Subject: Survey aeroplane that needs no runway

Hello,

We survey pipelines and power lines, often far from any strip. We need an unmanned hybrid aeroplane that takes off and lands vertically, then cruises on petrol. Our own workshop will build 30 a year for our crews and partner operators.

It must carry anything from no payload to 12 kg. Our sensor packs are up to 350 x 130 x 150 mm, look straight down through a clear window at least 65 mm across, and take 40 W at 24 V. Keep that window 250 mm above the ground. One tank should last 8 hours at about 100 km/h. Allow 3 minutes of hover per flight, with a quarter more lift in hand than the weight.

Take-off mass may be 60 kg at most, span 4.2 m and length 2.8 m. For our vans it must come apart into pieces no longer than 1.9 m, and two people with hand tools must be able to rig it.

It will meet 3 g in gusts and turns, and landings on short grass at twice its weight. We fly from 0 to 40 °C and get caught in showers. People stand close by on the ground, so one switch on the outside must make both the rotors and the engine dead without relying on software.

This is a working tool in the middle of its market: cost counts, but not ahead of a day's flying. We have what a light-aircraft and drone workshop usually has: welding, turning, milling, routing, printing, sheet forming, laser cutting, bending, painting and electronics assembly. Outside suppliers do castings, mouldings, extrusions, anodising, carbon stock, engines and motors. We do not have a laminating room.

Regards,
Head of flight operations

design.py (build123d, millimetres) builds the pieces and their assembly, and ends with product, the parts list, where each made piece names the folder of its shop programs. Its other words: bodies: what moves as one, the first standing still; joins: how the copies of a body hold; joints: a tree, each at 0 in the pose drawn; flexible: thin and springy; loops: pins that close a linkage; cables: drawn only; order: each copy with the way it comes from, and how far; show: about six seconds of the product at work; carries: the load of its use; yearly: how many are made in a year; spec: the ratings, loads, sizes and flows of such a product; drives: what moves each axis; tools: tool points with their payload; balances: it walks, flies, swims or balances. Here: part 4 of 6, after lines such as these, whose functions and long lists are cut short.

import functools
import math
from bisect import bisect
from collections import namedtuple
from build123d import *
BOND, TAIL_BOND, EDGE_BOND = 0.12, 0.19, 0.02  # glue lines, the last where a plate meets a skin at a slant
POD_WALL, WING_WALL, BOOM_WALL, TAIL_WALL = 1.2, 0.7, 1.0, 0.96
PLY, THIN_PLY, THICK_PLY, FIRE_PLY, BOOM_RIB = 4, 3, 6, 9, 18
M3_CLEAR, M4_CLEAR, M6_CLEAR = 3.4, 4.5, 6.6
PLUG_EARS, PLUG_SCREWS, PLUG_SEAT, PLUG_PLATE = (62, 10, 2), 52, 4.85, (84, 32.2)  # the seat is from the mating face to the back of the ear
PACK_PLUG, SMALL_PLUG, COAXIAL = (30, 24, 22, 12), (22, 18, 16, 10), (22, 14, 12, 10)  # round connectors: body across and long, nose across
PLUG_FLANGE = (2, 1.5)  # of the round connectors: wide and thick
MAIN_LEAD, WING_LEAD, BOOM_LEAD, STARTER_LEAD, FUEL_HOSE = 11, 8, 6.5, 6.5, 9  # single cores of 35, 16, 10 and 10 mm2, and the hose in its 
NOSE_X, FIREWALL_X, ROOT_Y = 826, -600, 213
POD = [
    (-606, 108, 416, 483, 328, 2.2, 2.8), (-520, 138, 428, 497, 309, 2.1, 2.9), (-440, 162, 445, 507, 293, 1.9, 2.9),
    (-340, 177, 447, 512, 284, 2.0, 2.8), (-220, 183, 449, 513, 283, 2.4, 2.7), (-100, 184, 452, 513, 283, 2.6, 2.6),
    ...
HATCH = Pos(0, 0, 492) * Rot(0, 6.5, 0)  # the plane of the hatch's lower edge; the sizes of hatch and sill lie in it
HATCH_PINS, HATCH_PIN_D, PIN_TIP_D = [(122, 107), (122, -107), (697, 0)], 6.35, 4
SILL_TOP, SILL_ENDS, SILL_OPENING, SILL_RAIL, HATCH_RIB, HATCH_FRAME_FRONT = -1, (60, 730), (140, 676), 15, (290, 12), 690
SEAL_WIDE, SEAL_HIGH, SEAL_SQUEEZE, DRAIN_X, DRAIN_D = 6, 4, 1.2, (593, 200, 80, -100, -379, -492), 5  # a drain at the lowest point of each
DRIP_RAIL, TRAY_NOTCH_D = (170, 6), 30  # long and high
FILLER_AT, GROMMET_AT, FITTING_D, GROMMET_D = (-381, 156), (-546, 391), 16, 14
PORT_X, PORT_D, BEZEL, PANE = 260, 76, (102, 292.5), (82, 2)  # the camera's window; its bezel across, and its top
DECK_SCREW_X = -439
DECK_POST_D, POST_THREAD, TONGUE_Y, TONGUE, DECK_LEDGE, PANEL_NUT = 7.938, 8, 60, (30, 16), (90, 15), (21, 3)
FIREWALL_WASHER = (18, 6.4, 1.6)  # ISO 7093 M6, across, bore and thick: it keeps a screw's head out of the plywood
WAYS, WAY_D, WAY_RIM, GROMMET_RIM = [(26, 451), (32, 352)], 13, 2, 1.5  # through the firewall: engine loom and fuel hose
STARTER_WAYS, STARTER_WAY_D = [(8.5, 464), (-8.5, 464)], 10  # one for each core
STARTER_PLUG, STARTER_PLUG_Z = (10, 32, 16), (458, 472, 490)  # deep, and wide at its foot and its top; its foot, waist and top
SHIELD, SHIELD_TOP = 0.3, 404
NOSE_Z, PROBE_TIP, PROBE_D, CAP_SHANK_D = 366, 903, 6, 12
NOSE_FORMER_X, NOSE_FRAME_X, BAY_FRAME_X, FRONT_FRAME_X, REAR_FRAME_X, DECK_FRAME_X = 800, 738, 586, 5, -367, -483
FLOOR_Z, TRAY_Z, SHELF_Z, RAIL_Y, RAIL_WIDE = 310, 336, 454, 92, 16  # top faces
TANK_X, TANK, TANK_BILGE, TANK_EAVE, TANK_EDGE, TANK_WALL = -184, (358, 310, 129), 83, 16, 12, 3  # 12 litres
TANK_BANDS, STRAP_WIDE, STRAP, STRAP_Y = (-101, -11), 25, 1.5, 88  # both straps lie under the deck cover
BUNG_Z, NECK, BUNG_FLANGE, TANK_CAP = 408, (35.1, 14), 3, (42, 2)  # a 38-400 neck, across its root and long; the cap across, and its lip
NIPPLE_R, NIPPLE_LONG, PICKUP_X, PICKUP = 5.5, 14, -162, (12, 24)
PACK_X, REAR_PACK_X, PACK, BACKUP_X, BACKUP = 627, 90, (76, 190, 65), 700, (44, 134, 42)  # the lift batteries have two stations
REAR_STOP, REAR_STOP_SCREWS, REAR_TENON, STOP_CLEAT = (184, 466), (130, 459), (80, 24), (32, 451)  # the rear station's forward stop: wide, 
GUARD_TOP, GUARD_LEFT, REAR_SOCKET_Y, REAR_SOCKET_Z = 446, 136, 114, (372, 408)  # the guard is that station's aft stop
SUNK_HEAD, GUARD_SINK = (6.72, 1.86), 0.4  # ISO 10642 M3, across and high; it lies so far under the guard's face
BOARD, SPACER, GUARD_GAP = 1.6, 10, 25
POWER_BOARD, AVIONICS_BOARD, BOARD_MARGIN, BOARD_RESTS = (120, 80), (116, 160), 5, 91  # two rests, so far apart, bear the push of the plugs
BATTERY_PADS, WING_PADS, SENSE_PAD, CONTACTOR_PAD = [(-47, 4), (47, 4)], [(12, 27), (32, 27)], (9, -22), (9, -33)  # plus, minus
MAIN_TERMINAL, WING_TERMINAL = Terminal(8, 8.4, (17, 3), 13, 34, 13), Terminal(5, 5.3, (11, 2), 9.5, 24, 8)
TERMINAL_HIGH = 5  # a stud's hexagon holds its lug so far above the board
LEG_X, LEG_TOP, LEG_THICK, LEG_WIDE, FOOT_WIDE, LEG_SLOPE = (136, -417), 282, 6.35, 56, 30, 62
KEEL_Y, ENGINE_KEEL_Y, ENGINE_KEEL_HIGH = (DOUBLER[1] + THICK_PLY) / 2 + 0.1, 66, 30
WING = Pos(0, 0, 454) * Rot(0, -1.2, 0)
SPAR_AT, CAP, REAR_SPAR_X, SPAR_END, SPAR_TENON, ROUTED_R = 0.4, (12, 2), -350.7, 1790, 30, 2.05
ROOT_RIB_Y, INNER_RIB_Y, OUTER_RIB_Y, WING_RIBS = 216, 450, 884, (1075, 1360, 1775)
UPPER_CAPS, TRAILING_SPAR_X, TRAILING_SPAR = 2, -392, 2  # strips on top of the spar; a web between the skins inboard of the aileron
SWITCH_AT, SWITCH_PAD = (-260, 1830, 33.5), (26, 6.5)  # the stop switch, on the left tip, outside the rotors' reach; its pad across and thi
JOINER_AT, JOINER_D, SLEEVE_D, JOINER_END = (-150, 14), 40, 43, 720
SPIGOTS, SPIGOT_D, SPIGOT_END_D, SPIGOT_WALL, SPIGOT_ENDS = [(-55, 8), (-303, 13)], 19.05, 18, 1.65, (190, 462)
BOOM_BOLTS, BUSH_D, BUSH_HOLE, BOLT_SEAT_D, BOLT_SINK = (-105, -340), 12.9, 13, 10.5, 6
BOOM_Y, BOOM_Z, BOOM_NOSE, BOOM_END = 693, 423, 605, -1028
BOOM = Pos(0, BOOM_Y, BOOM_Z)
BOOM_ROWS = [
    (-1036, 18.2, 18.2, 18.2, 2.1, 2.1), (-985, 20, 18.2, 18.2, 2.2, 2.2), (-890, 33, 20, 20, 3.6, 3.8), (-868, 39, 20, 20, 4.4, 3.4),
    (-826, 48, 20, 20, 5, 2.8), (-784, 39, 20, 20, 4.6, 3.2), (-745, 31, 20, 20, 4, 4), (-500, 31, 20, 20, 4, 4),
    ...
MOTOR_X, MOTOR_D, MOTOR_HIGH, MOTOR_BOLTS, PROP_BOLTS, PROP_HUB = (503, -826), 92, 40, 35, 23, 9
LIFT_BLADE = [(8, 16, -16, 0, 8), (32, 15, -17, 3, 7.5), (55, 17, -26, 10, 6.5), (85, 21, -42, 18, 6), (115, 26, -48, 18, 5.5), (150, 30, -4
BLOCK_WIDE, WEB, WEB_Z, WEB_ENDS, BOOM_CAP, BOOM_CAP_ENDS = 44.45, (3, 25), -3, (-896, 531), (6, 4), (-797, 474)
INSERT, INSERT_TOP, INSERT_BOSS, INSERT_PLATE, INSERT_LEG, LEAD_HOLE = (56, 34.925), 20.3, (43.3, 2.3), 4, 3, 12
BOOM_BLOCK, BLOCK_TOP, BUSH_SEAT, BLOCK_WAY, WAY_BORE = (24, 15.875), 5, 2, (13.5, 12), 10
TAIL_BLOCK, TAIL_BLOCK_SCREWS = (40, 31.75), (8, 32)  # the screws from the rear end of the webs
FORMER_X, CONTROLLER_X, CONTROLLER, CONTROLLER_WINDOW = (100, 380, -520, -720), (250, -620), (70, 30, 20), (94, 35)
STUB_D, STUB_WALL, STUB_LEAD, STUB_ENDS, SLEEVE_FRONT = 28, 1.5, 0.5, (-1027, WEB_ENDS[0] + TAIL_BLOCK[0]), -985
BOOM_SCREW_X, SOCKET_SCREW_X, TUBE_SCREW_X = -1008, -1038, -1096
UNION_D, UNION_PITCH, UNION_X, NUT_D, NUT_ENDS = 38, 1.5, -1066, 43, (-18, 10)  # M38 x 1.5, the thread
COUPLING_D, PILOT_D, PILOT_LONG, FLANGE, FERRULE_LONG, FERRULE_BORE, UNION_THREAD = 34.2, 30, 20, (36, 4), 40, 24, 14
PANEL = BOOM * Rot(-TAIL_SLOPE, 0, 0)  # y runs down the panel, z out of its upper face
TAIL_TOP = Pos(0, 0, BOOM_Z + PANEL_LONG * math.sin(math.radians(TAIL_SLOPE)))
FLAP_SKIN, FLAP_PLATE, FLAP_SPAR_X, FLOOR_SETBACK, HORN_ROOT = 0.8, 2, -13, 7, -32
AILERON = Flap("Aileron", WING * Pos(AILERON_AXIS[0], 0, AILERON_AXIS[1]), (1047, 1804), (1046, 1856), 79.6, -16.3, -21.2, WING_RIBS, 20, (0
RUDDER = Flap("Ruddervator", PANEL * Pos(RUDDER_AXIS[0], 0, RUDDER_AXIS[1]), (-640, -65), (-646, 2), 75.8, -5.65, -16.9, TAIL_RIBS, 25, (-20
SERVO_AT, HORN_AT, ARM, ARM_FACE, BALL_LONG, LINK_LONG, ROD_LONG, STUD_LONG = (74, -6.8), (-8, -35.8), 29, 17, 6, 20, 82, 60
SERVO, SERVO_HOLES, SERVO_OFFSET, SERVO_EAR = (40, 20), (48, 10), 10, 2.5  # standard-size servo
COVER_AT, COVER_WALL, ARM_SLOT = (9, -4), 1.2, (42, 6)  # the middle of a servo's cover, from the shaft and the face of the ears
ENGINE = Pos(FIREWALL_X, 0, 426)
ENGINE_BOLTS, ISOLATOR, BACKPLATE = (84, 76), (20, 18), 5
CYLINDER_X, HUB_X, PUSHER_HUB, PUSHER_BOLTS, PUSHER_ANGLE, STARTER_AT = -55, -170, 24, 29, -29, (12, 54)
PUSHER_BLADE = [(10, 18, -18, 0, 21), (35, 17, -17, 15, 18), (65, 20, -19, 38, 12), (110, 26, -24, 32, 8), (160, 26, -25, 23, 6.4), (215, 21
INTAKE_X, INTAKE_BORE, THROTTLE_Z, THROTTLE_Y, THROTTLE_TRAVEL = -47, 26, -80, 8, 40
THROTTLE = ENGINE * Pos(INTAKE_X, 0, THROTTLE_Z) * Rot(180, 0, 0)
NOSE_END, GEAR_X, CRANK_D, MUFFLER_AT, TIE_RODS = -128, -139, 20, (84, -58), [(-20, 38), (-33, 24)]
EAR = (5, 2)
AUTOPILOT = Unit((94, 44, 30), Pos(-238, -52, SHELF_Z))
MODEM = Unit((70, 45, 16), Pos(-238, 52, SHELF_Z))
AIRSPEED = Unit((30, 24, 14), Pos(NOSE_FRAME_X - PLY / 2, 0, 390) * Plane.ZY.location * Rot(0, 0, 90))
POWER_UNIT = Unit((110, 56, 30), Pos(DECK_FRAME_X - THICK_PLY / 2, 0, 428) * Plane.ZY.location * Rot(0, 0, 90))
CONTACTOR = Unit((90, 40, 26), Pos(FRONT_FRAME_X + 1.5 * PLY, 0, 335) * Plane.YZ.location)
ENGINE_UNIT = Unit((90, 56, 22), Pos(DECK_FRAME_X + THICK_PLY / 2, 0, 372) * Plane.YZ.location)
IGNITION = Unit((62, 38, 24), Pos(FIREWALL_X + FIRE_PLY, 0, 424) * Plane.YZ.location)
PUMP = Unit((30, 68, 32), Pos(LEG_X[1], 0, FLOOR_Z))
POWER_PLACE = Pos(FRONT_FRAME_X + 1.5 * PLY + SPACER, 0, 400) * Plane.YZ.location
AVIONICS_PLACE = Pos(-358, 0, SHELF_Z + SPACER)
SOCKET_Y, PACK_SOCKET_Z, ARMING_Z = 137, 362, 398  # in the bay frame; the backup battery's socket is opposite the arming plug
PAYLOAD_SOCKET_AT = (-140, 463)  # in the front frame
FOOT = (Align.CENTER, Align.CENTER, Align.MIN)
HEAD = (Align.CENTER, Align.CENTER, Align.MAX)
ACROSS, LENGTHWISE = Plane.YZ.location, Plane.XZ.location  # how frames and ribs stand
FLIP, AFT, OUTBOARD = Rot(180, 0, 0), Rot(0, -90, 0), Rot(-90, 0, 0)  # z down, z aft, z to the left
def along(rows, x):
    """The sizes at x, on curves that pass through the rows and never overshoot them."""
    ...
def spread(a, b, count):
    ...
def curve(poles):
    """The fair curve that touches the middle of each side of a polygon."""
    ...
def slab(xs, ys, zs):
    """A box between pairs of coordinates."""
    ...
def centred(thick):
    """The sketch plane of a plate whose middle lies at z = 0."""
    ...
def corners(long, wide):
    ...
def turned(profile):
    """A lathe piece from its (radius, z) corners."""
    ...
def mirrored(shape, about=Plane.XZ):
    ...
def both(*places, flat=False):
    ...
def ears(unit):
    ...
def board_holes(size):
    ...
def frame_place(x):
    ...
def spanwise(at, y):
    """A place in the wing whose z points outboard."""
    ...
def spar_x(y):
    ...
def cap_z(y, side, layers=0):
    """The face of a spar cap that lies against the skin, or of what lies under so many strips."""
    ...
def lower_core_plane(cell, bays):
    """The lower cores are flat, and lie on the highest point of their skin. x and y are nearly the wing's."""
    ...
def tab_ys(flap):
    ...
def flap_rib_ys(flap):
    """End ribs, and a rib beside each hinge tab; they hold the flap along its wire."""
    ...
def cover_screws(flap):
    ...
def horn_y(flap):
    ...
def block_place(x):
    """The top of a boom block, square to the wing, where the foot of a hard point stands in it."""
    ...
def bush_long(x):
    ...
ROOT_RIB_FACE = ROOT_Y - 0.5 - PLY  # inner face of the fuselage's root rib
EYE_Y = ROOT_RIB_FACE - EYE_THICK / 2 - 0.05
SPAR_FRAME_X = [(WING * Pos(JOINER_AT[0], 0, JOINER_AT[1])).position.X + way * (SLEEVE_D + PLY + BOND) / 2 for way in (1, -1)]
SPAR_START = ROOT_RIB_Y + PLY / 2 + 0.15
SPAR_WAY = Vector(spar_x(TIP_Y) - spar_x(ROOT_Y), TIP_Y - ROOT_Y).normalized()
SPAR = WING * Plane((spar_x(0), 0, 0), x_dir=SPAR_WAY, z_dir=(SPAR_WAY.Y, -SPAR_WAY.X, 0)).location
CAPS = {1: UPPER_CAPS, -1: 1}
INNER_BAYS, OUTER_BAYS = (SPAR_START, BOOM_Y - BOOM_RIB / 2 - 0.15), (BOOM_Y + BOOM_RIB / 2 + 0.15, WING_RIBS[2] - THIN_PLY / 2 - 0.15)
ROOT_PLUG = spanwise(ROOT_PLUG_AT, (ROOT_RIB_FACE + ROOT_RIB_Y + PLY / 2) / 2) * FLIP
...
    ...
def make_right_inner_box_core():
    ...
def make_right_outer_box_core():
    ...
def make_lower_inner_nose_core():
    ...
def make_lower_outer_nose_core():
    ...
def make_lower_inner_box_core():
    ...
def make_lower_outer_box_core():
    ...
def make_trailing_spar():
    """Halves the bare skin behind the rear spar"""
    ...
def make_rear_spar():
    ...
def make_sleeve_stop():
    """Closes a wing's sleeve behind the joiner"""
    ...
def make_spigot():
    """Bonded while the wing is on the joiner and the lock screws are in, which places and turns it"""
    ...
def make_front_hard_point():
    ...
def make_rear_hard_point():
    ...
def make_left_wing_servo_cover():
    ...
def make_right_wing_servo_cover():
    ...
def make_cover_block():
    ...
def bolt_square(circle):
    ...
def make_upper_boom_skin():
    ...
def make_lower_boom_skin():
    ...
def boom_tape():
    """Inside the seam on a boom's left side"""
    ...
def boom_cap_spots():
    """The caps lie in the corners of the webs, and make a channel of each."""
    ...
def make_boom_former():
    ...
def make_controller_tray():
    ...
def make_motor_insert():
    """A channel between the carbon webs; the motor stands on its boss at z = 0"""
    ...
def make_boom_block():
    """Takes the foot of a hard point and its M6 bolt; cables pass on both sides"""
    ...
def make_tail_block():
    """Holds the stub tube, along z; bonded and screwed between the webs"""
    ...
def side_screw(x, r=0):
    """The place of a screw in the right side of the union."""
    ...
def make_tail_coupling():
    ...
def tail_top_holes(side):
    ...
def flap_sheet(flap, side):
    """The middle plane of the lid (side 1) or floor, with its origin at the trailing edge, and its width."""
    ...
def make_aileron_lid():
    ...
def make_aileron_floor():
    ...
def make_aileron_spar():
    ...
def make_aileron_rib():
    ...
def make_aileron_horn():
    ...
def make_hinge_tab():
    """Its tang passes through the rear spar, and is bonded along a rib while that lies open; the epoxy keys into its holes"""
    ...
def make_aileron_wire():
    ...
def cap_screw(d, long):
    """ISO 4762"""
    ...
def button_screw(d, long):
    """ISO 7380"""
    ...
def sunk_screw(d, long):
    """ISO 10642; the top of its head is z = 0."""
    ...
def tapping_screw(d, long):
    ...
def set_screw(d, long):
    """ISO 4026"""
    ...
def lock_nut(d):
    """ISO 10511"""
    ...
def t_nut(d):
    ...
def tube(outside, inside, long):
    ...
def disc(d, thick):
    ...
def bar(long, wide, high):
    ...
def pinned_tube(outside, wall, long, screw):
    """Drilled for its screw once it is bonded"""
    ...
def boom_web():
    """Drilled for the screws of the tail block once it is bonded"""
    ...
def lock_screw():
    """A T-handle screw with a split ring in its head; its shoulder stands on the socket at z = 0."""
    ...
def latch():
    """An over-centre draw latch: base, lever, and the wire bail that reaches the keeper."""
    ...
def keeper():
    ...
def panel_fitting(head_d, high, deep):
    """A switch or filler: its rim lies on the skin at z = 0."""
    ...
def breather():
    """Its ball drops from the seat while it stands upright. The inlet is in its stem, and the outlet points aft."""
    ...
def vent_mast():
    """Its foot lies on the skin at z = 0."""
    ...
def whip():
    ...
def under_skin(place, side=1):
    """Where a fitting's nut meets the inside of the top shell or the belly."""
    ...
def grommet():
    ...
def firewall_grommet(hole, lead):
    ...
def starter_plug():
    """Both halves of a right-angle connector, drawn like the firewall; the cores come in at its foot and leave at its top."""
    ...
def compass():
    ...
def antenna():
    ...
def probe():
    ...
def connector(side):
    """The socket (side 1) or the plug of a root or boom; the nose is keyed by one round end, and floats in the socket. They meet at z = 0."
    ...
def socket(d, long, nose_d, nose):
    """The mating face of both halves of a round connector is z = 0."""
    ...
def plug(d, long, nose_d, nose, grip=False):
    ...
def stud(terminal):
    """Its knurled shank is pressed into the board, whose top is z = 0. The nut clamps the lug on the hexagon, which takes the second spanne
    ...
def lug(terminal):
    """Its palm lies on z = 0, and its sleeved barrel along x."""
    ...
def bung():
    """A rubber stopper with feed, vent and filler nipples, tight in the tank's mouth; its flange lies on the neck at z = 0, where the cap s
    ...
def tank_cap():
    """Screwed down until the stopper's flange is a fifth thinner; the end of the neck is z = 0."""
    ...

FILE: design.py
def tank_strap():
    under = -TANK[2] / 2 - PLY
    with BuildPart() as strap:
        with BuildSketch(centred(STRAP_WIDE)):
            for out, mode in ((STRAP, Mode.ADD), (0, Mode.SUBTRACT)):
                add(tank_outline(2 - out), mode=mode)
                with Locations((0, under + 10)):
                    Rectangle(2 * (STRAP_Y + out), 20 + 2 * out, mode=mode)
        extrude(amount=STRAP_WIDE)
    return strap.part


def pack(size):
    with BuildPart() as piece:
        Box(*size, align=FOOT)
        fillet(piece.edges().filter_by(Axis.Y), 5)
    return piece.part


def pack_strap(wide, high):
    with BuildPart() as strap:
        with BuildSketch(centred(STRAP_WIDE)):
            with Locations((0, (high - PLY) / 2)):
                RectangleRounded(wide + 2 * STRAP, high + PLY + 2 * STRAP, STRAP)
                Rectangle(wide, high + PLY, mode=Mode.SUBTRACT)
        extrude(amount=STRAP_WIDE)
    return strap.part


def unit_case(size, fins=0):
    long, wide, high = size
    with BuildPart() as case:
        with BuildSketch():
            RectangleRounded(long, wide, 3)
        extrude(amount=high)
        chamfer(case.edges().group_by(Axis.Z)[-1], 1)
        with BuildSketch():
            RectangleRounded(long + 4 * EAR[0], 12, 4)
            round_holes([(way * (long / 2 + EAR[0]), 0) for way in (1, -1)], M3_CLEAR)
        extrude(amount=EAR[1])
        if fins:
            with Locations((0, 0, high)), GridLocations(0, 4, 1, int(wide / 4) - 1):
                Box(long - 6, 1.5, fins, align=FOOT)
    return case.part


# ---------------------------------------------------------------- Bought parts: servos and links

def servo_case():
    """The output shaft is z, and the ears lie on z = 0."""
    with BuildPart() as case:
        with BuildSketch(Plane.XY.offset(-27)):
            with Locations((SERVO_OFFSET, 0)):
                RectangleRounded(*SERVO, 1.5)
        extrude(amount=37.5)
        with BuildSketch():
            with Locations((SERVO_OFFSET, 0)):
                RectangleRounded(SERVO_HOLES[0] + 6, SERVO[1] - 1, 2)
            round_holes([(SERVO_OFFSET + x, y) for x, y in corners(*SERVO_HOLES)], 2.4)
        extrude(amount=SERVO_EAR)
        Cylinder(7, 12, align=FOOT)
        with Locations((0, 0, 12)):
            Cylinder(3.03, 9, align=HEAD, mode=Mode.SUBTRACT)
    return case.part


def servo_output():
    with BuildPart() as output:
        add(turned([(0, 3.1), (3, 3.1), (3, 12.1), (5.5, 12.1), (5.5, ARM_FACE), (2.5, ARM_FACE), (2.5, ARM_FACE + 1.2), (0, ARM_FACE + 1.2)]))
        with BuildSketch(Plane.XY.offset(ARM_FACE - 3)):
            Polygon((0, -5), (ARM, -3.5), (ARM, 3.5), (0, 5), align=None)
            with Locations((ARM, 0)):
                Circle(3.5)
                Circle(1.5, mode=Mode.SUBTRACT)
        extrude(amount=3)
    return output.part


def link_ball():
    with BuildPart() as ball:
        Cylinder(2.3, BALL_LONG, align=FOOT)
        with Locations((0, 0, BALL_LONG / 2)):
            Sphere(3.3)
        add(slab((-5, 5), (-5, 5), (0, BALL_LONG)), mode=Mode.INTERSECT)
        Hole(1.55)
    return ball.part


def link_eye():
    with BuildPart() as eye:
        with Locations((0, 0, BALL_LONG / 2)):
            Cylinder(4.8, 3.6)
            with Locations(Pos(3.8, 0, 0) * Rot(0, 90, 0)):
                Cone(1.7, 2.5, 4, align=FOOT)
            with Locations(Pos(LINK_LONG, 0, 0) * AFT):
                Cylinder(2.5, LINK_LONG - 7.8, align=FOOT)
                Cylinder(1.5, LINK_LONG - 9, align=FOOT, mode=Mode.SUBTRACT)
            Sphere(3.35, mode=Mode.SUBTRACT)
    return eye.part


# ---------------------------------------------------------------- Bought parts: lift drive

def stator():
    with BuildPart() as piece:
        add(turned([(0, 0), (MOTOR_D / 2 - 4, 0), (MOTOR_D / 2 - 1, 3), (MOTOR_D / 2 - 1, 7), (14, 7), (14, 12), (41, 12), (41, 29), (14, 29), (14, 32), (11, 32), (11, 26), (9.5, 26), (9.5, 13), (11, 13), (11, 7), (9, 7), (9, 2), (0, 2)]))
        add(winding(), mode=Mode.SUBTRACT)
        with PolarLocations(32, 8, 22.5):
            Cylinder(6.5, 7, align=FOOT, mode=Mode.SUBTRACT)
        drill([Pos(p) for p in bolt_square(MOTOR_BOLTS)], 4, 7)
    return piece.part


@functools.cache
def winding():
    with BuildPart() as piece:
        with Locations((0, 0, 20.5)):
            with PolarLocations(32, 24):
                Box(13, 4.4, 19)
        with BuildSketch(Plane.XY.offset(9.5), Plane.XY.offset(29)):
            Circle(39)
            Circle(25, mode=Mode.SUBTRACT)
        extrude(amount=2.5)
    return piece.part


def bell():
    r, top = MOTOR_D / 2, MOTOR_HIGH
    with BuildPart() as piece:
        add(turned([(0, 4.5), (7, 4.5), (7, 6.9), (4.97, 6.9), (4.97, 32.1), (6.5, 32.1), (6.5, 33), (41.6, 33), (41.6, 8), (r, 8), (r, 34), (r - 2, 36), (20, top - 1), (18, top), (4.97, top), (4.97, top + PROP_HUB - 1), (0, top + PROP_HUB - 1)]))
        with Locations((0, 0, 32)), PolarLocations(31, 6, 30):
            Cylinder(8, 9, align=FOOT, mode=Mode.SUBTRACT)
        drill([Pos(x, y, top) for x, y in bolt_square(PROP_BOLTS)], 4, 7.5)
    return piece.part


def propeller(rows, hub_r, hub, holes, hole_d):
    """Two blades along x; it turns anticlockwise about z and pulls toward +z."""
    def rib(r):
        lead, trail, angle, thick = along(rows, r)
        poles = [Vector(trail + (lead - trail) * s, thick * t).rotate(Axis.Z, angle) for s, t in ((0, 0.15), (0.55, 0.6), (1, 0.45), (1, -0.45), (0.55, -0.55), (0, -0.15))]
        poles = [Vector(r, p.X, hub / 2 + p.Y) for p in poles]
        return Wire([curve(poles), Edge.make_line(poles[-1], poles[0])])

    blade = Solid.make_loft([rib(r) for r in spread(rows[0][0], rows[-1][0], 16)])
    with BuildPart() as prop:
        Cylinder(hub_r, hub, align=FOOT)
        with PolarLocations(0, 2):
            add(blade)
        drill([Pos()], 10, 30)
        drill([Pos(p) for p in holes], hole_d, 30)
    return prop.part


@functools.cache
def lift_propeller():
    return propeller(LIFT_BLADE, 19, PROP_HUB, bolt_square(PROP_BOLTS), 4.2)


# ---------------------------------------------------------------- Bought parts: engine

PUSHER_HOLES = [tuple(Vector(PUSHER_BOLTS / 2, 0).rotate(Axis.Z, 60 * k))[:2] for k in range(6)]


def lengthwise(d, front, rear, at=(0, 0), mode=Mode.ADD):
    """Adds a round along the engine's shaft."""
    with Locations(Pos(front, *at) * AFT):
        Cylinder(d / 2, front - rear, align=FOOT, mode=mode)


def upright(d, top, bottom, at, mode=Mode.ADD):
    with Locations((*at, top)):
        Cylinder(d / 2, top - bottom, align=HEAD, mode=mode)

def crankcase():
    plate = -ISOLATOR[1] - BACKPLATE
    with BuildPart() as case:
        with BuildSketch(Plane.YZ.offset(plate)):
            RectangleRounded(ENGINE_BOLTS[0] + 14, ENGINE_BOLTS[1] + 14, 7)
            round_holes(corners(*ENGINE_BOLTS), M6_CLEAR)
        extrude(amount=BACKPLATE)
        lengthwise(58, -6, plate)  # the generator
        lengthwise(68, plate, -90)
        lengthwise(40, -90, NOSE_END - 6)
        with Locations(Pos(CYLINDER_X, 0, 0) * OUTBOARD):
            Cylinder(23, 208)
        with BuildSketch(*(Plane.XZ.offset(way * y - 1.25) for y in range(42, 108, 7) for way in (1, -1))):
            with Locations((CYLINDER_X - 1, 0)):
                RectangleRounded(60, 62, 12)
        extrude(amount=2.5)
        for at in TIE_RODS:
            lengthwise(7, plate, NOSE_END, at)
        upright(INTAKE_BORE + 8, -25, THROTTLE_Z - 22, (INTAKE_X, 0))
        upright(INTAKE_BORE, -40, THROTTLE_Z - 22, (INTAKE_X, 0), Mode.SUBTRACT)
        drill([Pos(INTAKE_X, 0, THROTTLE_Z) * OUTBOARD], 6.06, 20)
        lengthwise(CRANK_D + 0.06, -84, NOSE_END - 6, mode=Mode.SUBTRACT)
        lengthwise(32, -78, -84.1, mode=Mode.SUBTRACT)
    return case.part


def crankshaft():
    """In the frame of the pusher, whose z runs aft from the face of the hub."""
    gear, r = HUB_X - GEAR_X, CRANK_D / 2
    with BuildPart() as shaft:
        add(turned([(0, HUB_X + 79), (15, HUB_X + 79), (15, HUB_X + 84), (r, HUB_X + 84), (r, gear + 9), (15, gear + 9), (15, -14), (21, -14), (21, 0), (4.97, 0), (4.97, PUSHER_HUB + 2), (0, PUSHER_HUB + 2)]))
        drill([Pos(p) for p in PUSHER_HOLES], 5, 14)
    return shaft.part


def ring_gear():
    with BuildPart() as gear:
        with BuildSketch(Plane.XY.offset(HUB_X - GEAR_X)):
            Polygon(*(Vector(48 if k % 4 in (1, 2) else 45.5, 0).rotate(Axis.Z, 1.5 * k) for k in range(240)), align=None)
            with PolarLocations(29, 6, 30):
                Circle(8, mode=Mode.SUBTRACT)
            Circle(CRANK_D / 2, mode=Mode.SUBTRACT)
        extrude(amount=9)
    return gear.part


def starter_bracket():
    with BuildPart() as bracket:
        with BuildSketch(Plane.YZ.offset(NOSE_END)):
            with Locations((0, 0)):
                Circle(25)
            with Locations(STARTER_AT):
                Circle(19)
            with Locations(*TIE_RODS):
                Circle(5)
            make_hull()
            round_holes([(0, 0)], 40)
            round_holes([STARTER_AT], 8)
        extrude(amount=-6)
    return bracket.part


def starter():
    with BuildPart() as motor:
        lengthwise(36, -66, NOSE_END, STARTER_AT)
        chamfer(motor.edges().group_by(Axis.X)[-1], 3)
        lengthwise(38, -100, -112, STARTER_AT)
        lengthwise(14, -60, -66, STARTER_AT)
        lengthwise(8, NOSE_END, NOSE_END - 7, STARTER_AT)
        lengthwise(13, NOSE_END - 6, GEAR_X - 9, STARTER_AT)
    return motor.part


def muffler():
    """With its port on the cylinder's fins at z = 0."""
    with BuildPart() as can:
        lengthwise(40, -20, -104, (0, MUFFLER_AT[1] + 31))
        fillet(can.edges().filter_by(GeomType.CIRCLE), 9)
        with Locations((CYLINDER_X - 1, 0, 0)):
            Box(32, 24, 14, align=HEAD)
        upright(14, -30, -134, (-37, 0))
        upright(12, -50, -134, (-37, 0), Mode.SUBTRACT)
    return can.part


def air_filter():
    with BuildPart() as piece:
        upright(66, THROTTLE_Z - 22, THROTTLE_Z - 78, (CYLINDER_X, 0))
        fillet(piece.edges().filter_by(GeomType.CIRCLE), 5)
    return piece.part


def plug_cap():
    return turned([(0, 0), (8, 0), (8, 8), (6, 10), (6, 20), (4, 22), (0, 22)])


def butterfly():
    """The throttle's shaft is z, and its lever lies along x."""
    face = THROTTLE_Y + ARM_FACE
    with BuildPart() as valve:
        add(turned([(0, -18), (3, -18), (3, INTAKE_BORE / 2 + 4.2), (5, INTAKE_BORE / 2 + 4.2), (5, face), (0, face)]))
        with Locations(Rot(0, 0, 45) * OUTBOARD):
            Cylinder(INTAKE_BORE / 2 - 0.3, 1)
        with BuildSketch(Plane.XY.offset(face - FLAP_PLATE)):
            with Locations((ARM / 2, 0)):
                SlotCenterToCenter(ARM, 8)
            round_holes([(ARM, 0)], 3.2)
        extrude(amount=FLAP_PLATE)
    return valve.part


def isolator():
    r, long = ISOLATOR[0] / 2, ISOLATOR[1]
    return turned([(0, -11), (3, -11), (3, 0), (r, 0), (r, 3), (r - 1.5, long / 2), (r, long - 3), (r, long), (3, long), (3, long - 9), (0, long - 9)])


def pusher_propeller():
    """Fitted with its top face on the hub, so that it pushes toward the engine."""
    return mirrored(propeller(PUSHER_BLADE, 22, PUSHER_HUB, PUSHER_HOLES, 5.2))


def pusher_washer():
    with BuildPart() as washer:
        Cylinder(21, 4, align=FOOT)
        drill([Pos()], 10)
        drill([Pos(p) for p in PUSHER_HOLES], 5.2)
    return washer.part


# ---------------------------------------------------------------- Where the copies stand; the left side comes first

Linkage = namedtuple("Linkage", "name travel pose hinge servo arm links")


def linkage(name, frame, y, servo_at, horn_at, travel, pose, side):
    """The places of a servo, its arm and both ball links when the horn stands at pose; their z runs along the hinge."""
    flat, heading = frame * Pos(0, y, 0) * OUTBOARD, lambda v: math.degrees(math.atan2(v.Y, v.X))
    shaft, horn = Vector(servo_at[0], -servo_at[1]), Vector(horn_at[0], -horn_at[1]).rotate(Axis.Z, pose)
    reach = (horn - shaft).length
    swing = heading(horn - shaft) - math.degrees(math.acos((ARM ** 2 + reach ** 2 - ROD_LONG ** 2) / (2 * ARM * reach)))
    tip = shaft + Vector(ARM, 0).rotate(Axis.Z, swing)
    links = [Pos(a.X, a.Y, ARM_FACE) * Rot(0, 0, heading(b - a)) for a, b in ((tip, horn), (horn, tip))]
    hinge, servo, arm, *links = (both(flat * place)[side] for place in (Pos(), Pos(shaft), Pos(shaft) * Rot(0, 0, swing), *links))
    return Linkage(name, travel, pose, hinge, servo, arm, links)


def on_flap(flap, *places):
    """Flat pieces of the left and the right flap, each in its pose."""
    return [both(flap.frame * Rot(0, pose, 0) * place, flat=True)[side] for side, pose in enumerate(flap.poses) for place in places]


def rib_places(frame, *ys):
    return [frame * Pos(0, y, 0) * LENGTHWISE for y in ys]


def cap_place(side, layer=0):
    root, tip = (Vector(spar_x(y), y, cap_z(y, side, layer) - side * CAP[1] / 2) for y in (SPAR_START + 0.5, SPAR_END))
    return WING * Plane((root + tip) / 2, x_dir=tip - root, z_dir=Vector(SPAR_WAY.Y, -SPAR_WAY.X).cross(tip - root)).location


def lower_core_places(cell, bays):
    return both(WING * lower_core_plane(cell, bays).location, flat=True)


def plug_screws(place, side):
    """Where two screws hold the socket (side 1) or the plug that mates at the place."""
    return [place * (FLIP if side > 0 else Pos()) * Pos(way * PLUG_SCREWS / 2, 0, PLUG_EARS[2] - PLUG_SEAT) for way in (1, -1)]


SIDES = ("Left", "Right")
LINKAGES = [linkage(f"{SIDES[side]} {flap.name}".lower(), flap.frame, flap.servo_y, SERVO_AT, HORN_AT, flap.travel, pose, side) for flap in (AILERON, RUDDER) for side, pose in enumerate(flap.poses)]
LINKAGES.append(linkage("throttle", THROTTLE, THROTTLE_Y, (ROD_LONG, 0), (0, -ARM), THROTTLE_TRAVEL, 0, 0))
UNION = BOOM * Pos(UNION_X, 0, 0) * AFT
SOCKET_X = BAY_FRAME_X + PLY / 2 + PLUG_FLANGE[1] + 0.05
ARMING, BACKUP_SOCKET, *PACK_SOCKETS = (Pos(SOCKET_X, way * SOCKET_Y, z) * AFT for z in (ARMING_Z, PACK_SOCKET_Z) for way in (1, -1))
REAR_SOCKETS = [Pos(GUARD_X + PLY / 2 + PLUG_FLANGE[1] + 0.05, REAR_SOCKET_Y, z) * AFT for z in REAR_SOCKET_Z]
PAYLOAD_SOCKET = Pos(FRONT_FRAME_X + PLY / 2 + PLUG_FLANGE[1] + 0.05, *PAYLOAD_SOCKET_AT) * AFT
CONNECTORS, TAIL_CONNECTOR = both(ROOT_PLUG, BOOM_PLUG), UNION * Pos(0, 0, -PILOT_LONG - PLUG_FLANGE[1] - 0.05) * FLIP
MAIN_STUDS = [POWER_PLACE * Pos(*p, BOARD) * Rot(0, 0, turn) for p, turn in zip(BATTERY_PADS, (180, 0))]
WING_STUDS = [POWER_PLACE * Pos(*p, BOARD) * Rot(0, 0, 90) for p in wing_pads()]
WIRE_SCREWS = [*both(WING * wire_screw_spot(AILERON)), *both(*(PANEL * wire_screw_spot(RUDDER, side) for side in (1, -1)))]
FITTINGS = [("Filler", FILLER, 1), ("Vent mast", MAST, -1), ("Link antenna", WHIP, -1)]
BUNG = Pos(TANK_X - TANK[0] / 2 - NECK[1], 0, BUNG_Z) * AFT
PICKUP_Z = FLOOR_Z + TANK_WALL + PICKUP[0] / 2
COVER_SPOTS = [spot for frame, flap in ((WING, AILERON), (PANEL, RUDDER)) for spot in both(*(frame * place for place in cover_screws(flap)))]
TOP_SCREW = TAIL_TOP * tail_top_holes(1)[0][0][0]
BLOCK_FACES = [spot * Pos(0, 0, -WING_WALL - BOND if k < 8 else -TAIL_WALL - TAIL_BOND) for k, spot in enumerate([*COVER_SPOTS, TOP_SCREW])]
BOARD_SPOTS = [place * Pos(*p, -SPACER) for place, size in ((POWER_PLACE, POWER_BOARD), (AVIONICS_PLACE, AVIONICS_BOARD)) for p in board_holes(size)]
CONTROLLER_EARS = both(*(ear for unit in CONTROLLERS for ear in ears(unit)))
UNIT_EARS = [ear for unit in (AUTOPILOT, MODEM, AIRSPEED, CONTACTOR, PUMP) for ear in ears(unit)]
T_NUTS = [  # the plate, its thickness, and where screws enter it
    ("Shelf-1", PLY, UNIT_EARS[:4] + BOARD_SPOTS[4:]), ("Nose frame-1", PLY, ears(AIRSPEED)), ("Power panel-1", PLY, ears(CONTACTOR) + BOARD_SPOTS[:4]),
    ("Engine floor-1", PLY, ears(PUMP)), ("Front frame-1", PLY, PANEL_SPOTS), ("Deck frame-1", THICK_PLY, ears(ENGINE_UNIT) + ears(POWER_UNIT)), ("Firewall-1", FIRE_PLY, ears(IGNITION)),
    *((f"Shelf rail-{k + 1}", THICK_PLY, [Pos(x, y, SHELF_Z - PLY) for x, y in SHELF_SCREWS[k::2]]) for k in range(2)),
    *((f"Stop cleat-{k + 1}", THICK_PLY, [spot]) for k, spot in enumerate(STOP_SPOTS)),
    *((f"Controller tray-{k + 1}", THIN_PLY, CONTROLLER_EARS[2 * k:2 * k + 2]) for k in range(4)),
    *((f"Cover block-{k + 1}", PLY, [face]) for k, face in enumerate(BLOCK_FACES)),
]


def at(piece, *places):
    return [place * piece for place in places]


def pair(piece, *places):
    return at(piece, *both(*places))


def flat_pair(piece, *places):
    return at(piece, *both(*places, flat=True))


def raised(places, z):
    return [place * Pos(0, 0, z) for place in places]


if __name__ == "__main__":
    assembly = Compound(children=[
        Pos() * make_belly(),  # Belly
        Pos() * make_top_shell(),  # Top shell
        Pos() * chine_tape(),  # Left chine tape
        Pos() * mirrored(chine_tape()),  # Right chine tape
        Pos() * cone_tape(),  # Left cone tape
        Pos() * mirrored(cone_tape()),  # Right cone tape
        Pos() * make_window_bezel(),  # Window bezel
        Pos(PORT_X, 0, BEZEL[1] - PANE[1] + 0.05) * disc(*PANE),  # Camera window
        HATCH * make_hatch(),  # Hatch
        HATCH * frame_place(HATCH_PINS[0][0]) * make_hatch_rib(),  # Hatch rib
        *pair(make_pin_block(), PIN_BLOCK_PLACE * Pos(0, 0, -THICK_PLY / 2)),  # Pin block
        *pair(tapping_screw(2.2, 6.5), *HATCH_SCREW_SPOTS),  # Hatch screw
        HATCH * Pos(0, 0, HATCH_FRAME_Z) * make_hatch_frame(),  # Hatch frame
        Pos() * make_deck_cover(),  # Deck cover
        Pos(NOSE_X + BOND, 0, NOSE_Z) * Rot(0, 90, 0) * make_nose_cap(),  # Nose cap
        Pos(NOSE_X, 0, NOSE_Z) * Rot(0, 90, 0) * probe(),  # Pitot probe
        frame_place(NOSE_FORMER_X) * make_nose_former(),  # Nose former
        frame_place(NOSE_FRAME_X) * make_nose_frame(),  # Nose frame
        frame_place(BAY_FRAME_X) * make_bay_frame(),  # Bay frame
        frame_place(STOP_X) * make_battery_stop(),  # Battery stop
        frame_place(REAR_STOP_X) * make_rear_battery_stop(),  # Rear battery stop
        *flat_pair(make_stop_cleat(), Pos(STOP_CLEAT_X, REAR_STOP_SCREWS[0], 0) * ACROSS),  # Stop cleat
        *at(button_screw(3, 10), *raised(STOP_SPOTS, PLY)),  # Stop screw
        frame_place(FRONT_FRAME_X) * make_front_frame(),  # Front frame
        frame_place(FRONT_FRAME_X + PLY) * make_power_panel(),  # Power panel
        *at(button_screw(3, 8), *raised(PANEL_SPOTS, PLY)),  # Panel screw
        frame_place(SPAR_FRAME_X[0]) * make_front_spar_frame(),  # Front spar frame
        frame_place(SPAR_FRAME_X[1]) * make_rear_spar_frame(),  # Rear spar frame
        frame_place(DECK_LEDGE_X) * make_deck_ledge(),  # Deck ledge
        frame_place(LEG_X[0]) * make_leg_frame(),  # Leg frame
        *flat_pair(make_keel(), *rib_places(Pos(), KEEL_Y)),  # Keel
        *flat_pair(make_engine_keel(), Pos((REAR_FRAME_X + DECK_FRAME_X + (THICK_PLY - PLY) / 2) / 2, ENGINE_KEEL_Y, FLOOR_Z + ENGINE_KEEL_HIGH / 2 + 0.1) * LENGTHWISE),  # Engine keel
        frame_place(REAR_FRAME_X) * make_rear_frame(),  # Rear frame
        frame_place(DECK_FRAME_X) * make_deck_frame(),  # Deck frame
        frame_place(FIREWALL_X + FIRE_PLY / 2) * make_firewall(),  # Firewall
        frame_place(FIREWALL_X - SHIELD / 2 - 0.1) * make_heat_shield(),  # Heat shield
        *at(firewall_grommet(WAY_D, FUEL_HOSE), *(Pos(FIREWALL_X, *way) * AFT for way in WAYS)),  # Firewall grommet
        *at(firewall_grommet(STARTER_WAY_D, STARTER_LEAD), *(Pos(FIREWALL_X, *way) * AFT for way in STARTER_WAYS)),  # Starter grommet
        frame_place(FIREWALL_X - GROMMET_RIM - STARTER_PLUG[0] / 2 - 0.05) * starter_plug(),  # Starter plug
        frame_place(CLEAT_X) * make_firewall_cleat(),  # Firewall cleat
        frame_place(CLEAT_X) * make_right_firewall_cleat(),  # Right firewall cleat
        *at(tube(*FIREWALL_WASHER), *FIREWALL_SCREWS),  # Firewall washer
        *at(button_screw(6, 20), *raised(FIREWALL_SCREWS, FIREWALL_WASHER[2])),  # Firewall screw
        Pos(0, 0, FLOOR_Z - PLY / 2) * make_cargo_floor(),  # Cargo floor
        Pos(0, 0, FLOOR_Z - PLY / 2) * make_tank_floor(),  # Tank floor
        Pos(0, 0, FLOOR_Z - PLY / 2) * make_engine_floor(),  # Engine floor
        Pos(0, 0, TRAY_Z - PLY / 2) * make_battery_tray(),  # Battery tray
        Pos(0, 0, SHELF_Z - PLY / 2) * make_shelf(),  # Shelf
        *flat_pair(make_shelf_rail(), Pos(0, RAIL_Y, SHELF_Z - PLY - THICK_PLY / 2)),  # Shelf rail
        *at(button_screw(3, 10), *(Pos(x, y, SHELF_Z) for x, y in SHELF_SCREWS), Pos(DECK_SCREW_X, 0, SHELF_Z - PLY) * FLIP),  # Shelf screw
        Pos(DECK_SCREW_X, 0, SHELF_Z) * make_deck_post(),  # Deck post
        Pos(DECK_SCREW_X, 0, along(POD, DECK_SCREW_X + 2.8)[2]) * button_screw(3, 6),  # Deck screw
        *flat_pair(make_tongue(), TONGUE_PLACE),  # Tongue
        HATCH * Pos(0, 0, SILL_TOP - PLY / 2) * make_sill(),  # Sill
        HATCH * Pos(SILL_ENDS[1] - PLY / 2, 0, SILL_TOP + DRIP_RAIL[1] / 2 + 0.05) * ACROSS * make_drip_rail(),  # Drip rail
        HATCH * Pos(0, 0, SILL_TOP + SEAL_HIGH / 2) * make_hatch_seal(),  # Hatch seal
        *pair(make_rear_hatch_pin(), HATCH * Pos(*HATCH_PINS[0], SILL_TOP)),  # Rear hatch pin
        HATCH * Pos(*HATCH_PINS[2], SILL_TOP) * make_front_hatch_pin(),  # Front hatch pin
        *pair(latch(), LATCH),  # Latch
        *pair(keeper(), KEEPER),  # Keeper
        *flat_pair(make_root_rib(), *rib_places(Pos(), ROOT_RIB_FACE + PLY / 2)),  # Root rib
        spanwise(JOINER_AT, 0.5 - ROOT_Y) * tube(SLEEVE_D, JOINER_D + 0.2, 2 * ROOT_Y - 1),  # Centre sleeve
        spanwise(JOINER_AT, PLY + 0.3 - JOINER_END) * tube(JOINER_D, JOINER_D - 3, 2 * (JOINER_END - PLY - 0.3)),  # Joiner
        *flat_pair(make_lifting_eye(), *rib_places(WING * Pos(JOINER_AT[0], 0, JOINER_AT[1]), EYE_Y)),  # Lifting eye
        *at(make_lock_socket(), *(spanwise(spot, way * (ROOT_RIB_FACE - 0.1)) * Rot(0, turn, 0) for way, turn in ((1, 0), (-1, 180)) for spot in SPIGOTS)),  # Lock socket
        *pair(lock_screw(), *LOCK_SCREWS),  # Lock screw
        *at(make_leg(), *map(frame_place, LEG_X)),  # Leg
        *at(make_leg_bush(), *(Pos(x, y, LEG_TOP) for x, y in LEG_BOLT_SPOTS)),  # Leg bush
        Pos(LEG_X[0], 0, FLOOR_Z - PLY - THICK_PLY / 2 - 0.05) * make_leg_doubler(),  # Leg doubler
        Pos(0, 0, FLOOR_Z - PLY - THICK_PLY / 2 - 0.05) * make_engine_doubler(),  # Engine doubler
        *at(button_screw(6, 30), *(Pos(x, y, LEG_TOP - LEG_THICK) * FLIP for x, y in LEG_BOLT_SPOTS)),  # Leg bolt
        *at(t_nut(6), *(Pos(x, y, FLOOR_Z - PLY - 0.05) for x, y in LEG_BOLT_SPOTS), *(place * FLIP for place in raised(ENGINE_MOUNTS, -FIRE_PLY) + raised(FIREWALL_SCREWS, -2 * FIRE_PLY))),  # Large T-nut
        *at(t_nut(3), *(place * FLIP for _, thick, places in T_NUTS for place in raised(places, -thick))),  # Small T-nut
        TANK_PLACE * make_tank(),  # Tank
        *at(tank_strap(), *(TANK_PLACE * frame_place(x) for x in TANK_BANDS)),  # Tank strap
        BUNG * bung(),  # Bung
        BUNG * tank_cap(),  # Tank cap
        Pos(PICKUP_X + PICKUP[1], 0, PICKUP_Z) * AFT * tube(PICKUP[0], 3, PICKUP[1]),  # Fuel pickup
        FILLER * panel_fitting(22, 7, 16),  # Filler
        SWITCH * panel_fitting(22, 5, 20),  # Stop switch
        BREATHER * breather(),  # Breather
        Pos(0, 0, BREATHER.position.Z - PLY / 2) * make_breather_bracket(),  # Breather bracket
        MAST * vent_mast(),  # Vent mast
        WHIP * whip(),  # Link antenna
        *at(tube(PANEL_NUT[0], FITTING_D, PANEL_NUT[1]), *(under_skin(place, side) for _, place, side in FITTINGS), BREATHER * Pos(0, 0, -PLY) * FLIP, SWITCH * Pos(0, 0, -SWITCH_PAD[1]) * FLIP),  # Panel nut
        *pair(grommet(), GROMMET),  # Grommet
        ANTENNA * antenna(),  # Antenna
        *pair(compass(), WING * COMPASS_SPOT),  # Compass
        *at(pack(PACK), *(Pos(PACK_X, 0, TRAY_Z + k * PACK[2]) for k in range(2))),  # Lift battery
        Pos(PACK_X, 0, TRAY_Z) * ACROSS * pack_strap(PACK[1], 2 * PACK[2]),  # Lift battery strap
        Pos(BACKUP_X, 0, TRAY_Z) * pack(BACKUP),  # Backup battery
        Pos(BACKUP_X, 0, TRAY_Z) * ACROSS * pack_strap(*BACKUP[1:]),  # Backup strap
        ARMING * plug(*PACK_PLUG, grip=True),  # Arming plug
        *at(socket(*PACK_PLUG), *PACK_SOCKETS, ARMING, *REAR_SOCKETS),  # Battery socket
        *at(plug(*PACK_PLUG), *PACK_SOCKETS),  # Battery plug
        BACKUP_SOCKET * socket(*SMALL_PLUG),  # Backup socket
        BACKUP_SOCKET * plug(*SMALL_PLUG),  # Backup plug
        PAYLOAD_SOCKET * socket(*SMALL_PLUG),  # Payload socket
        *at(connector(1), *CONNECTORS),  # Socket
        *at(connector(-1), *CONNECTORS),  # Plug
        *pair(make_connector_plate(), *(place * Pos(0, 0, side * (PLUG_SEAT + THICK_PLY / 2)) for place, side in ((ROOT_PLUG, 1), (ROOT_PLUG, -1), (BOOM_PLUG, -1)))),  # Connector plate
        *at(tapping_screw(2.9, 9.5), *(screw for place in CONNECTORS for side in (1, -1) for screw in plug_screws(place, side))),  # Connector screw
        *pair(socket(*COAXIAL), TAIL_CONNECTOR),  # Tail socket
        *pair(plug(*COAXIAL), TAIL_CONNECTOR),  # Tail plug
        POWER_PLACE * make_power_board(),  # Power board
        *at(stud(MAIN_TERMINAL), *MAIN_STUDS),  # Main stud
        *at(lug(MAIN_TERMINAL), *raised(MAIN_STUDS, TERMINAL_HIGH)),  # Main lug
        *at(lock_nut(MAIN_TERMINAL.thread), *raised(MAIN_STUDS, TERMINAL_HIGH + MAIN_TERMINAL.palm[1])),  # Main nut
        *at(stud(WING_TERMINAL), *WING_STUDS),  # Feed stud
        *at(lug(WING_TERMINAL), *raised(WING_STUDS, TERMINAL_HIGH)),  # Feed lug
        *at(lock_nut(WING_TERMINAL.thread), *raised(WING_STUDS, TERMINAL_HIGH + WING_TERMINAL.palm[1])),  # Feed nut
        CONTACTOR.place * unit_case(CONTACTOR.size),  # Contactor
        AVIONICS_PLACE * make_avionics_board(),  # Avionics board
        *at(tube(6, 3.2, SPACER), *BOARD_SPOTS),  # Spacer
        *at(disc(6, SPACER - 0.05), *(AVIONICS_PLACE * Pos(way * BOARD_RESTS / 2, 0, 0.05 - SPACER) for way in (1, -1))),  # Board rest
        *at(button_screw(3, 16), *raised(BOARD_SPOTS[4:], SPACER + BOARD)),  # Board screw
        frame_place(GUARD_X) * make_board_guard(),  # Board guard
        *at(tube(6, 3.2, GUARD_GAP), *raised(BOARD_SPOTS[:4], SPACER + BOARD)),  # Guard spacer
        *at(sunk_screw(3, 45), *raised(guard_screws(), -GUARD_SINK)),  # Guard screw
        AUTOPILOT.place * unit_case(AUTOPILOT.size),  # Autopilot
        MODEM.place * unit_case(MODEM.size, 3),  # Modem
        AIRSPEED.place * unit_case(AIRSPEED.size),  # Airspeed sensor
        POWER_UNIT.place * unit_case(POWER_UNIT.size),  # Power unit
        PUMP.place * unit_case(PUMP.size),  # Fuel pump
        ENGINE_UNIT.place * unit_case(ENGINE_UNIT.size),  # Engine controller
        IGNITION.place * unit_case(IGNITION.size),  # Ignition
        *at(button_screw(3, 6), *raised(UNIT_EARS + CONTROLLER_EARS, EAR[1])),  # Unit screw
        *at(button_screw(3, 8), *raised(ears(ENGINE_UNIT), EAR[1])),  # Engine controller screw
        *at(button_screw(3, 8), *raised(ears(POWER_UNIT), EAR[1])),  # Power unit screw
        *at(button_screw(3, 12), *raised(ears(IGNITION), EAR[1])),  # Ignition screw
        THROTTLE * Pos(0, THROTTLE_Y - THICK_PLY / 2, 0) * LENGTHWISE * make_throttle_bracket(),  # Throttle bracket
        *at(isolator(), *ENGINE_MOUNTS),  # Isolator
        *at(cap_screw(6, 12), *raised(ENGINE_MOUNTS, ISOLATOR[1] + BACKPLATE)),  # Engine bolt
        ENGINE * crankcase(),  # Crankcase
        PUSHER * crankshaft(),  # Crankshaft
        PUSHER * ring_gear(),  # Ring gear
        ENGINE * starter_bracket(),  # Starter bracket
        ENGINE * starter(),  # Starter

        *pair(muffler(), ENGINE * Pos(0, MUFFLER_AT[0], -31)),  # Muffler
        *pair(plug_cap(), ENGINE * Pos(CYLINDER_X, 106.25, 0) * OUTBOARD),  # Plug cap
        ENGINE * air_filter(),  # Air filter
        THROTTLE * OUTBOARD * Rot(0, 0, 90) * butterfly(),  # Butterfly
        PUSHER * Pos(0, 0, PUSHER_HUB) * FLIP * pusher_propeller(),  # Pusher propeller
        PUSHER * Pos(0, 0, PUSHER_HUB) * pusher_washer(),  # Pusher washer
        *at(cap_screw(5, 40), *(PUSHER * Pos(*p, PUSHER_HUB + 4) for p in PUSHER_HOLES)),  # Pusher bolt
        WING * make_left_upper_wing_skin(),  # Left upper wing skin
        WING * make_left_lower_wing_skin(),  # Left lower wing skin
        WING * make_right_upper_wing_skin(),  # Right upper wing skin
        WING * make_right_lower_wing_skin(),  # Right lower wing skin
        WING * wing_tape(),  # Left wing tape
        WING * mirrored(wing_tape()),  # Right wing tape
        WING * make_left_wing_tip(),  # Left wing tip
        WING * make_right_wing_tip(),  # Right wing tip
        *flat_pair(make_main_spar(), SPAR),  # Main spar
        *pair(bar((SPAR_END - SPAR_START - 1) / SPAR_WAY.Y, *CAP), *(cap_place(side, layer) for side, layers in CAPS.items() for layer in range(layers))),  # Spar cap
        *flat_pair(make_rear_spar(), WING * frame_place(REAR_SPAR_X)),  # Rear spar
        *flat_pair(make_trailing_spar(), WING * frame_place(TRAILING_SPAR_X)),  # Trailing spar
        WING * make_left_inner_nose_core(),  # Left inner nose core
        WING * make_left_inner_box_core(),  # Left inner box core
        WING * make_left_outer_nose_core(),  # Left outer nose core
        WING * make_left_outer_box_core(),  # Left outer box core
        WING * make_right_inner_nose_core(),  # Right inner nose core
        WING * make_right_inner_box_core(),  # Right inner box core
        WING * make_right_outer_nose_core(),  # Right outer nose core
        WING * make_right_outer_box_core(),  # Right outer box core
        *at(make_lower_inner_nose_core(), *lower_core_places(1, INNER_BAYS)),  # Lower inner nose core
        *at(make_lower_inner_box_core(), *lower_core_places(-1, INNER_BAYS)),  # Lower inner box core
        *at(make_lower_outer_nose_core(), *lower_core_places(1, OUTER_BAYS)),  # Lower outer nose core
        *at(make_lower_outer_box_core(), *lower_core_places(-1, OUTER_BAYS)),  # Lower outer box core
        *flat_pair(make_wing_root_rib(), *rib_places(WING, ROOT_RIB_Y)),  # Wing root rib
        *flat_pair(make_inner_rib(), *rib_places(WING, INNER_RIB_Y)),  # Inner rib
        *flat_pair(make_boom_rib(), *rib_places(WING, BOOM_Y)),  # Boom rib
        *flat_pair(make_socket_saddle(), BOOM_PLUG * Pos(0, 0, PLUG_SEAT + FIRE_PLY / 2)),  # Socket saddle
        *flat_pair(make_outer_rib(), *rib_places(WING, OUTER_RIB_Y)),  # Outer rib
        *flat_pair(make_aileron_root_rib(), *rib_places(WING, WING_RIBS[0])),  # Aileron root rib
        *flat_pair(make_middle_rib(), *rib_places(WING, WING_RIBS[1])),  # Middle rib
        *flat_pair(make_tip_rib(), *rib_places(WING, WING_RIBS[2])),  # Tip rib
        *pair(tube(SLEEVE_D, JOINER_D + 0.2, JOINER_END - ROOT_Y - 1), spanwise(JOINER_AT, ROOT_Y + 1)),  # Wing sleeve
        *pair(make_sleeve_stop(), spanwise(JOINER_AT, JOINER_END - PLY / 2)),  # Sleeve stop
        *pair(make_spigot(), *(spanwise(spot, SPIGOT_ENDS[0]) for spot in SPIGOTS)),  # Spigot
        *pair(make_front_hard_point(), block_place(BOOM_BOLTS[0]) * Pos(0, 0, -BUSH_SEAT)),  # Front hard point
        *pair(make_rear_hard_point(), block_place(BOOM_BOLTS[1]) * Pos(0, 0, -BUSH_SEAT)),  # Rear hard point
        *pair(cap_screw(6, 65), block_place(BOOM_BOLTS[0]) * Pos(0, 0, bush_long(BOOM_BOLTS[0]) - BUSH_SEAT - BOLT_SINK)),  # Front boom bolt
        *pair(cap_screw(6, 50), block_place(BOOM_BOLTS[1]) * Pos(0, 0, bush_long(BOOM_BOLTS[1]) - BUSH_SEAT - BOLT_SINK)),  # Rear boom bolt
        WING * make_left_wing_servo_cover(),  # Left wing servo cover
        WING * make_right_wing_servo_cover(),  # Right wing servo cover
        *at(make_cover_block(), *raised(BLOCK_FACES, -PLY / 2)),  # Cover block
        *at(button_screw(3, 8), *raised(COVER_SPOTS, COVER_WALL), TOP_SCREW),  # Cover screw
        *at(make_aileron_lid(), *on_flap(AILERON, flap_sheet(AILERON, 1)[0])),  # Aileron lid
        *at(make_aileron_floor(), *on_flap(AILERON, flap_sheet(AILERON, -1)[0])),  # Aileron floor
        *at(make_aileron_spar(), *on_flap(AILERON, frame_place(FLAP_SPAR_X))),  # Aileron spar
        *at(make_aileron_rib(), *on_flap(AILERON, *rib_places(Pos(), *flap_rib_ys(AILERON)))),  # Aileron rib
        *at(make_aileron_horn(), *on_flap(AILERON, *rib_places(Pos(), horn_y(AILERON)))),  # Aileron horn
        *pair(make_aileron_wire(), AILERON.frame * Pos(0, sum(AILERON.wire) / 2, 0) * OUTBOARD),  # Aileron wire
        *at(tapping_screw(3.5, 9.5), *WIRE_SCREWS),  # Wire screw
        *flat_pair(make_hinge_tab(), *rib_places(AILERON.frame, *tab_ys(AILERON)), *rib_places(RUDDER.frame, *tab_ys(RUDDER))),  # Hinge tab
        *at(servo_case(), *(link.servo for link in LINKAGES)),  # Servo case
        *at(servo_output(), *(link.arm for link in LINKAGES)),  # Servo arm
        *at(tapping_screw(2.2, 9.5), *(link.servo * Pos(SERVO_OFFSET + x, y, SERVO_EAR) for link in LINKAGES for x, y in corners(*SERVO_HOLES))),  # Servo screw
        *at(link_ball(), *(place for link in LINKAGES for place in link.links)),  # Link ball
        *at(link_eye(), *(place for link in LINKAGES for place in link.links)),  # Link eye
        *at(turned([(0, 0), (1.5, 0), (1.5, -STUD_LONG), (0, -STUD_LONG)]), *(link.links[0] * Pos((ROD_LONG - STUD_LONG) / 2, 0, BALL_LONG / 2) * AFT for link in LINKAGES)),  # Pushrod
        *at(button_screw(3, 10), *raised((link.links[0] for link in LINKAGES), BALL_LONG)),  # Arm screw
        *at(button_screw(3, 12), *raised((link.links[1] for link in LINKAGES), BALL_LONG)),  # Horn screw
        *at(lock_nut(3), *(link.links[1] * Pos(0, 0, -FLAP_PLATE) * FLIP for link in LINKAGES)),  # Horn nut
        *pair(make_upper_boom_skin(), BOOM),  # Upper boom skin
        *pair(make_lower_boom_skin(), BOOM),  # Lower boom skin
        *pair(boom_tape(), BOOM),  # Left boom tape
        *pair(mirrored(boom_tape()), BOOM),  # Right boom tape
        *pair(boom_web(), *(BOOM * Pos(sum(WEB_ENDS) / 2, way * ((BLOCK_WIDE + WEB[0]) / 2 + 0.08), WEB_Z) for way in (1, -1))),  # Boom web
        *pair(bar(BOOM_CAP_ENDS[1] - BOOM_CAP_ENDS[0], *BOOM_CAP), *(BOOM * Pos(sum(BOOM_CAP_ENDS) / 2, *spot) for spot in boom_cap_spots())),  # Boom cap
        *flat_pair(make_boom_former(), *(BOOM * frame_place(x) for x in FORMER_X)),  # Boom former
        *pair(make_motor_insert(), *MOTORS[:2]),  # Motor insert
        *pair(make_boom_block(), *map(block_place, BOOM_BOLTS)),  # Boom block
        *pair(tube(BLOCK_WAY[1] - 0.15, WAY_BORE, BOOM_BLOCK[0]), *(block_place(x) * Pos(BOOM_BLOCK[0] / 2, way * BLOCK_WAY[0], -BOOM_BLOCK[1] / 2) * AFT for x in BOOM_BOLTS for way in (1, -1))),  # Cable bush
        *pair(make_controller_tray(), *(unit.place * Pos(0, 0, -THIN_PLY / 2) for unit in CONTROLLERS)),  # Controller tray
        *pair(unit_case(CONTROLLER, 5), *(unit.place for unit in CONTROLLERS)),  # Speed controller
        *pair(make_tail_block(), BOOM * Pos(WEB_ENDS[0], 0, 0) * AFT),  # Tail block
        *pair(button_screw(4, 10), *(BOOM * Pos(WEB_ENDS[0] + x, way * (BLOCK_WIDE / 2 + WEB[0] + 0.08), WEB_Z) * Rot(-90 * way, 0, 0) for way in (1, -1) for x in TAIL_BLOCK_SCREWS)),  # Web screw
        *pair(pinned_tube(STUB_D, STUB_WALL, STUB_ENDS[1] - STUB_ENDS[0], Pos(0, 0, STUB_ENDS[1] - BOOM_SCREW_X) * Rot(0, 90, 0)), BOOM * Pos(STUB_ENDS[1], 0, 0) * AFT),  # Stub tube
        *pair(make_tail_coupling(), UNION),  # Tail coupling
        *pair(button_screw(3, 6), BOOM * Pos(BOOM_SCREW_X, 0, along(BOOM_ROWS, BOOM_SCREW_X)[1])),  # Coupling screw
        *at(set_screw(3, 8), *(place * side_screw(SOCKET_SCREW_X, COAXIAL[0] / 2 - 0.05 + 8) for place in both(UNION))),  # Socket screw
        *at(stator(), *MOTORS),  # Stator
        *at(winding(), *MOTORS),  # Winding
        *at(tube(22, 10, 6), *(place * Pos(0, 0, z) for place in MOTORS for z in (7, 26))),  # Motor bearing
        *at(bell(), *ROTORS),  # Bell
        *at(cap_screw(4, 12), *(place * Pos(x, y, -INSERT_BOSS[1] - INSERT_PLATE) * FLIP for place in MOTORS for x, y in bolt_square(MOTOR_BOLTS))),  # Motor screw
        *at(mirrored(lift_propeller()), *raised((ROTORS[0], ROTORS[3]), MOTOR_HIGH)),  # Clockwise propeller
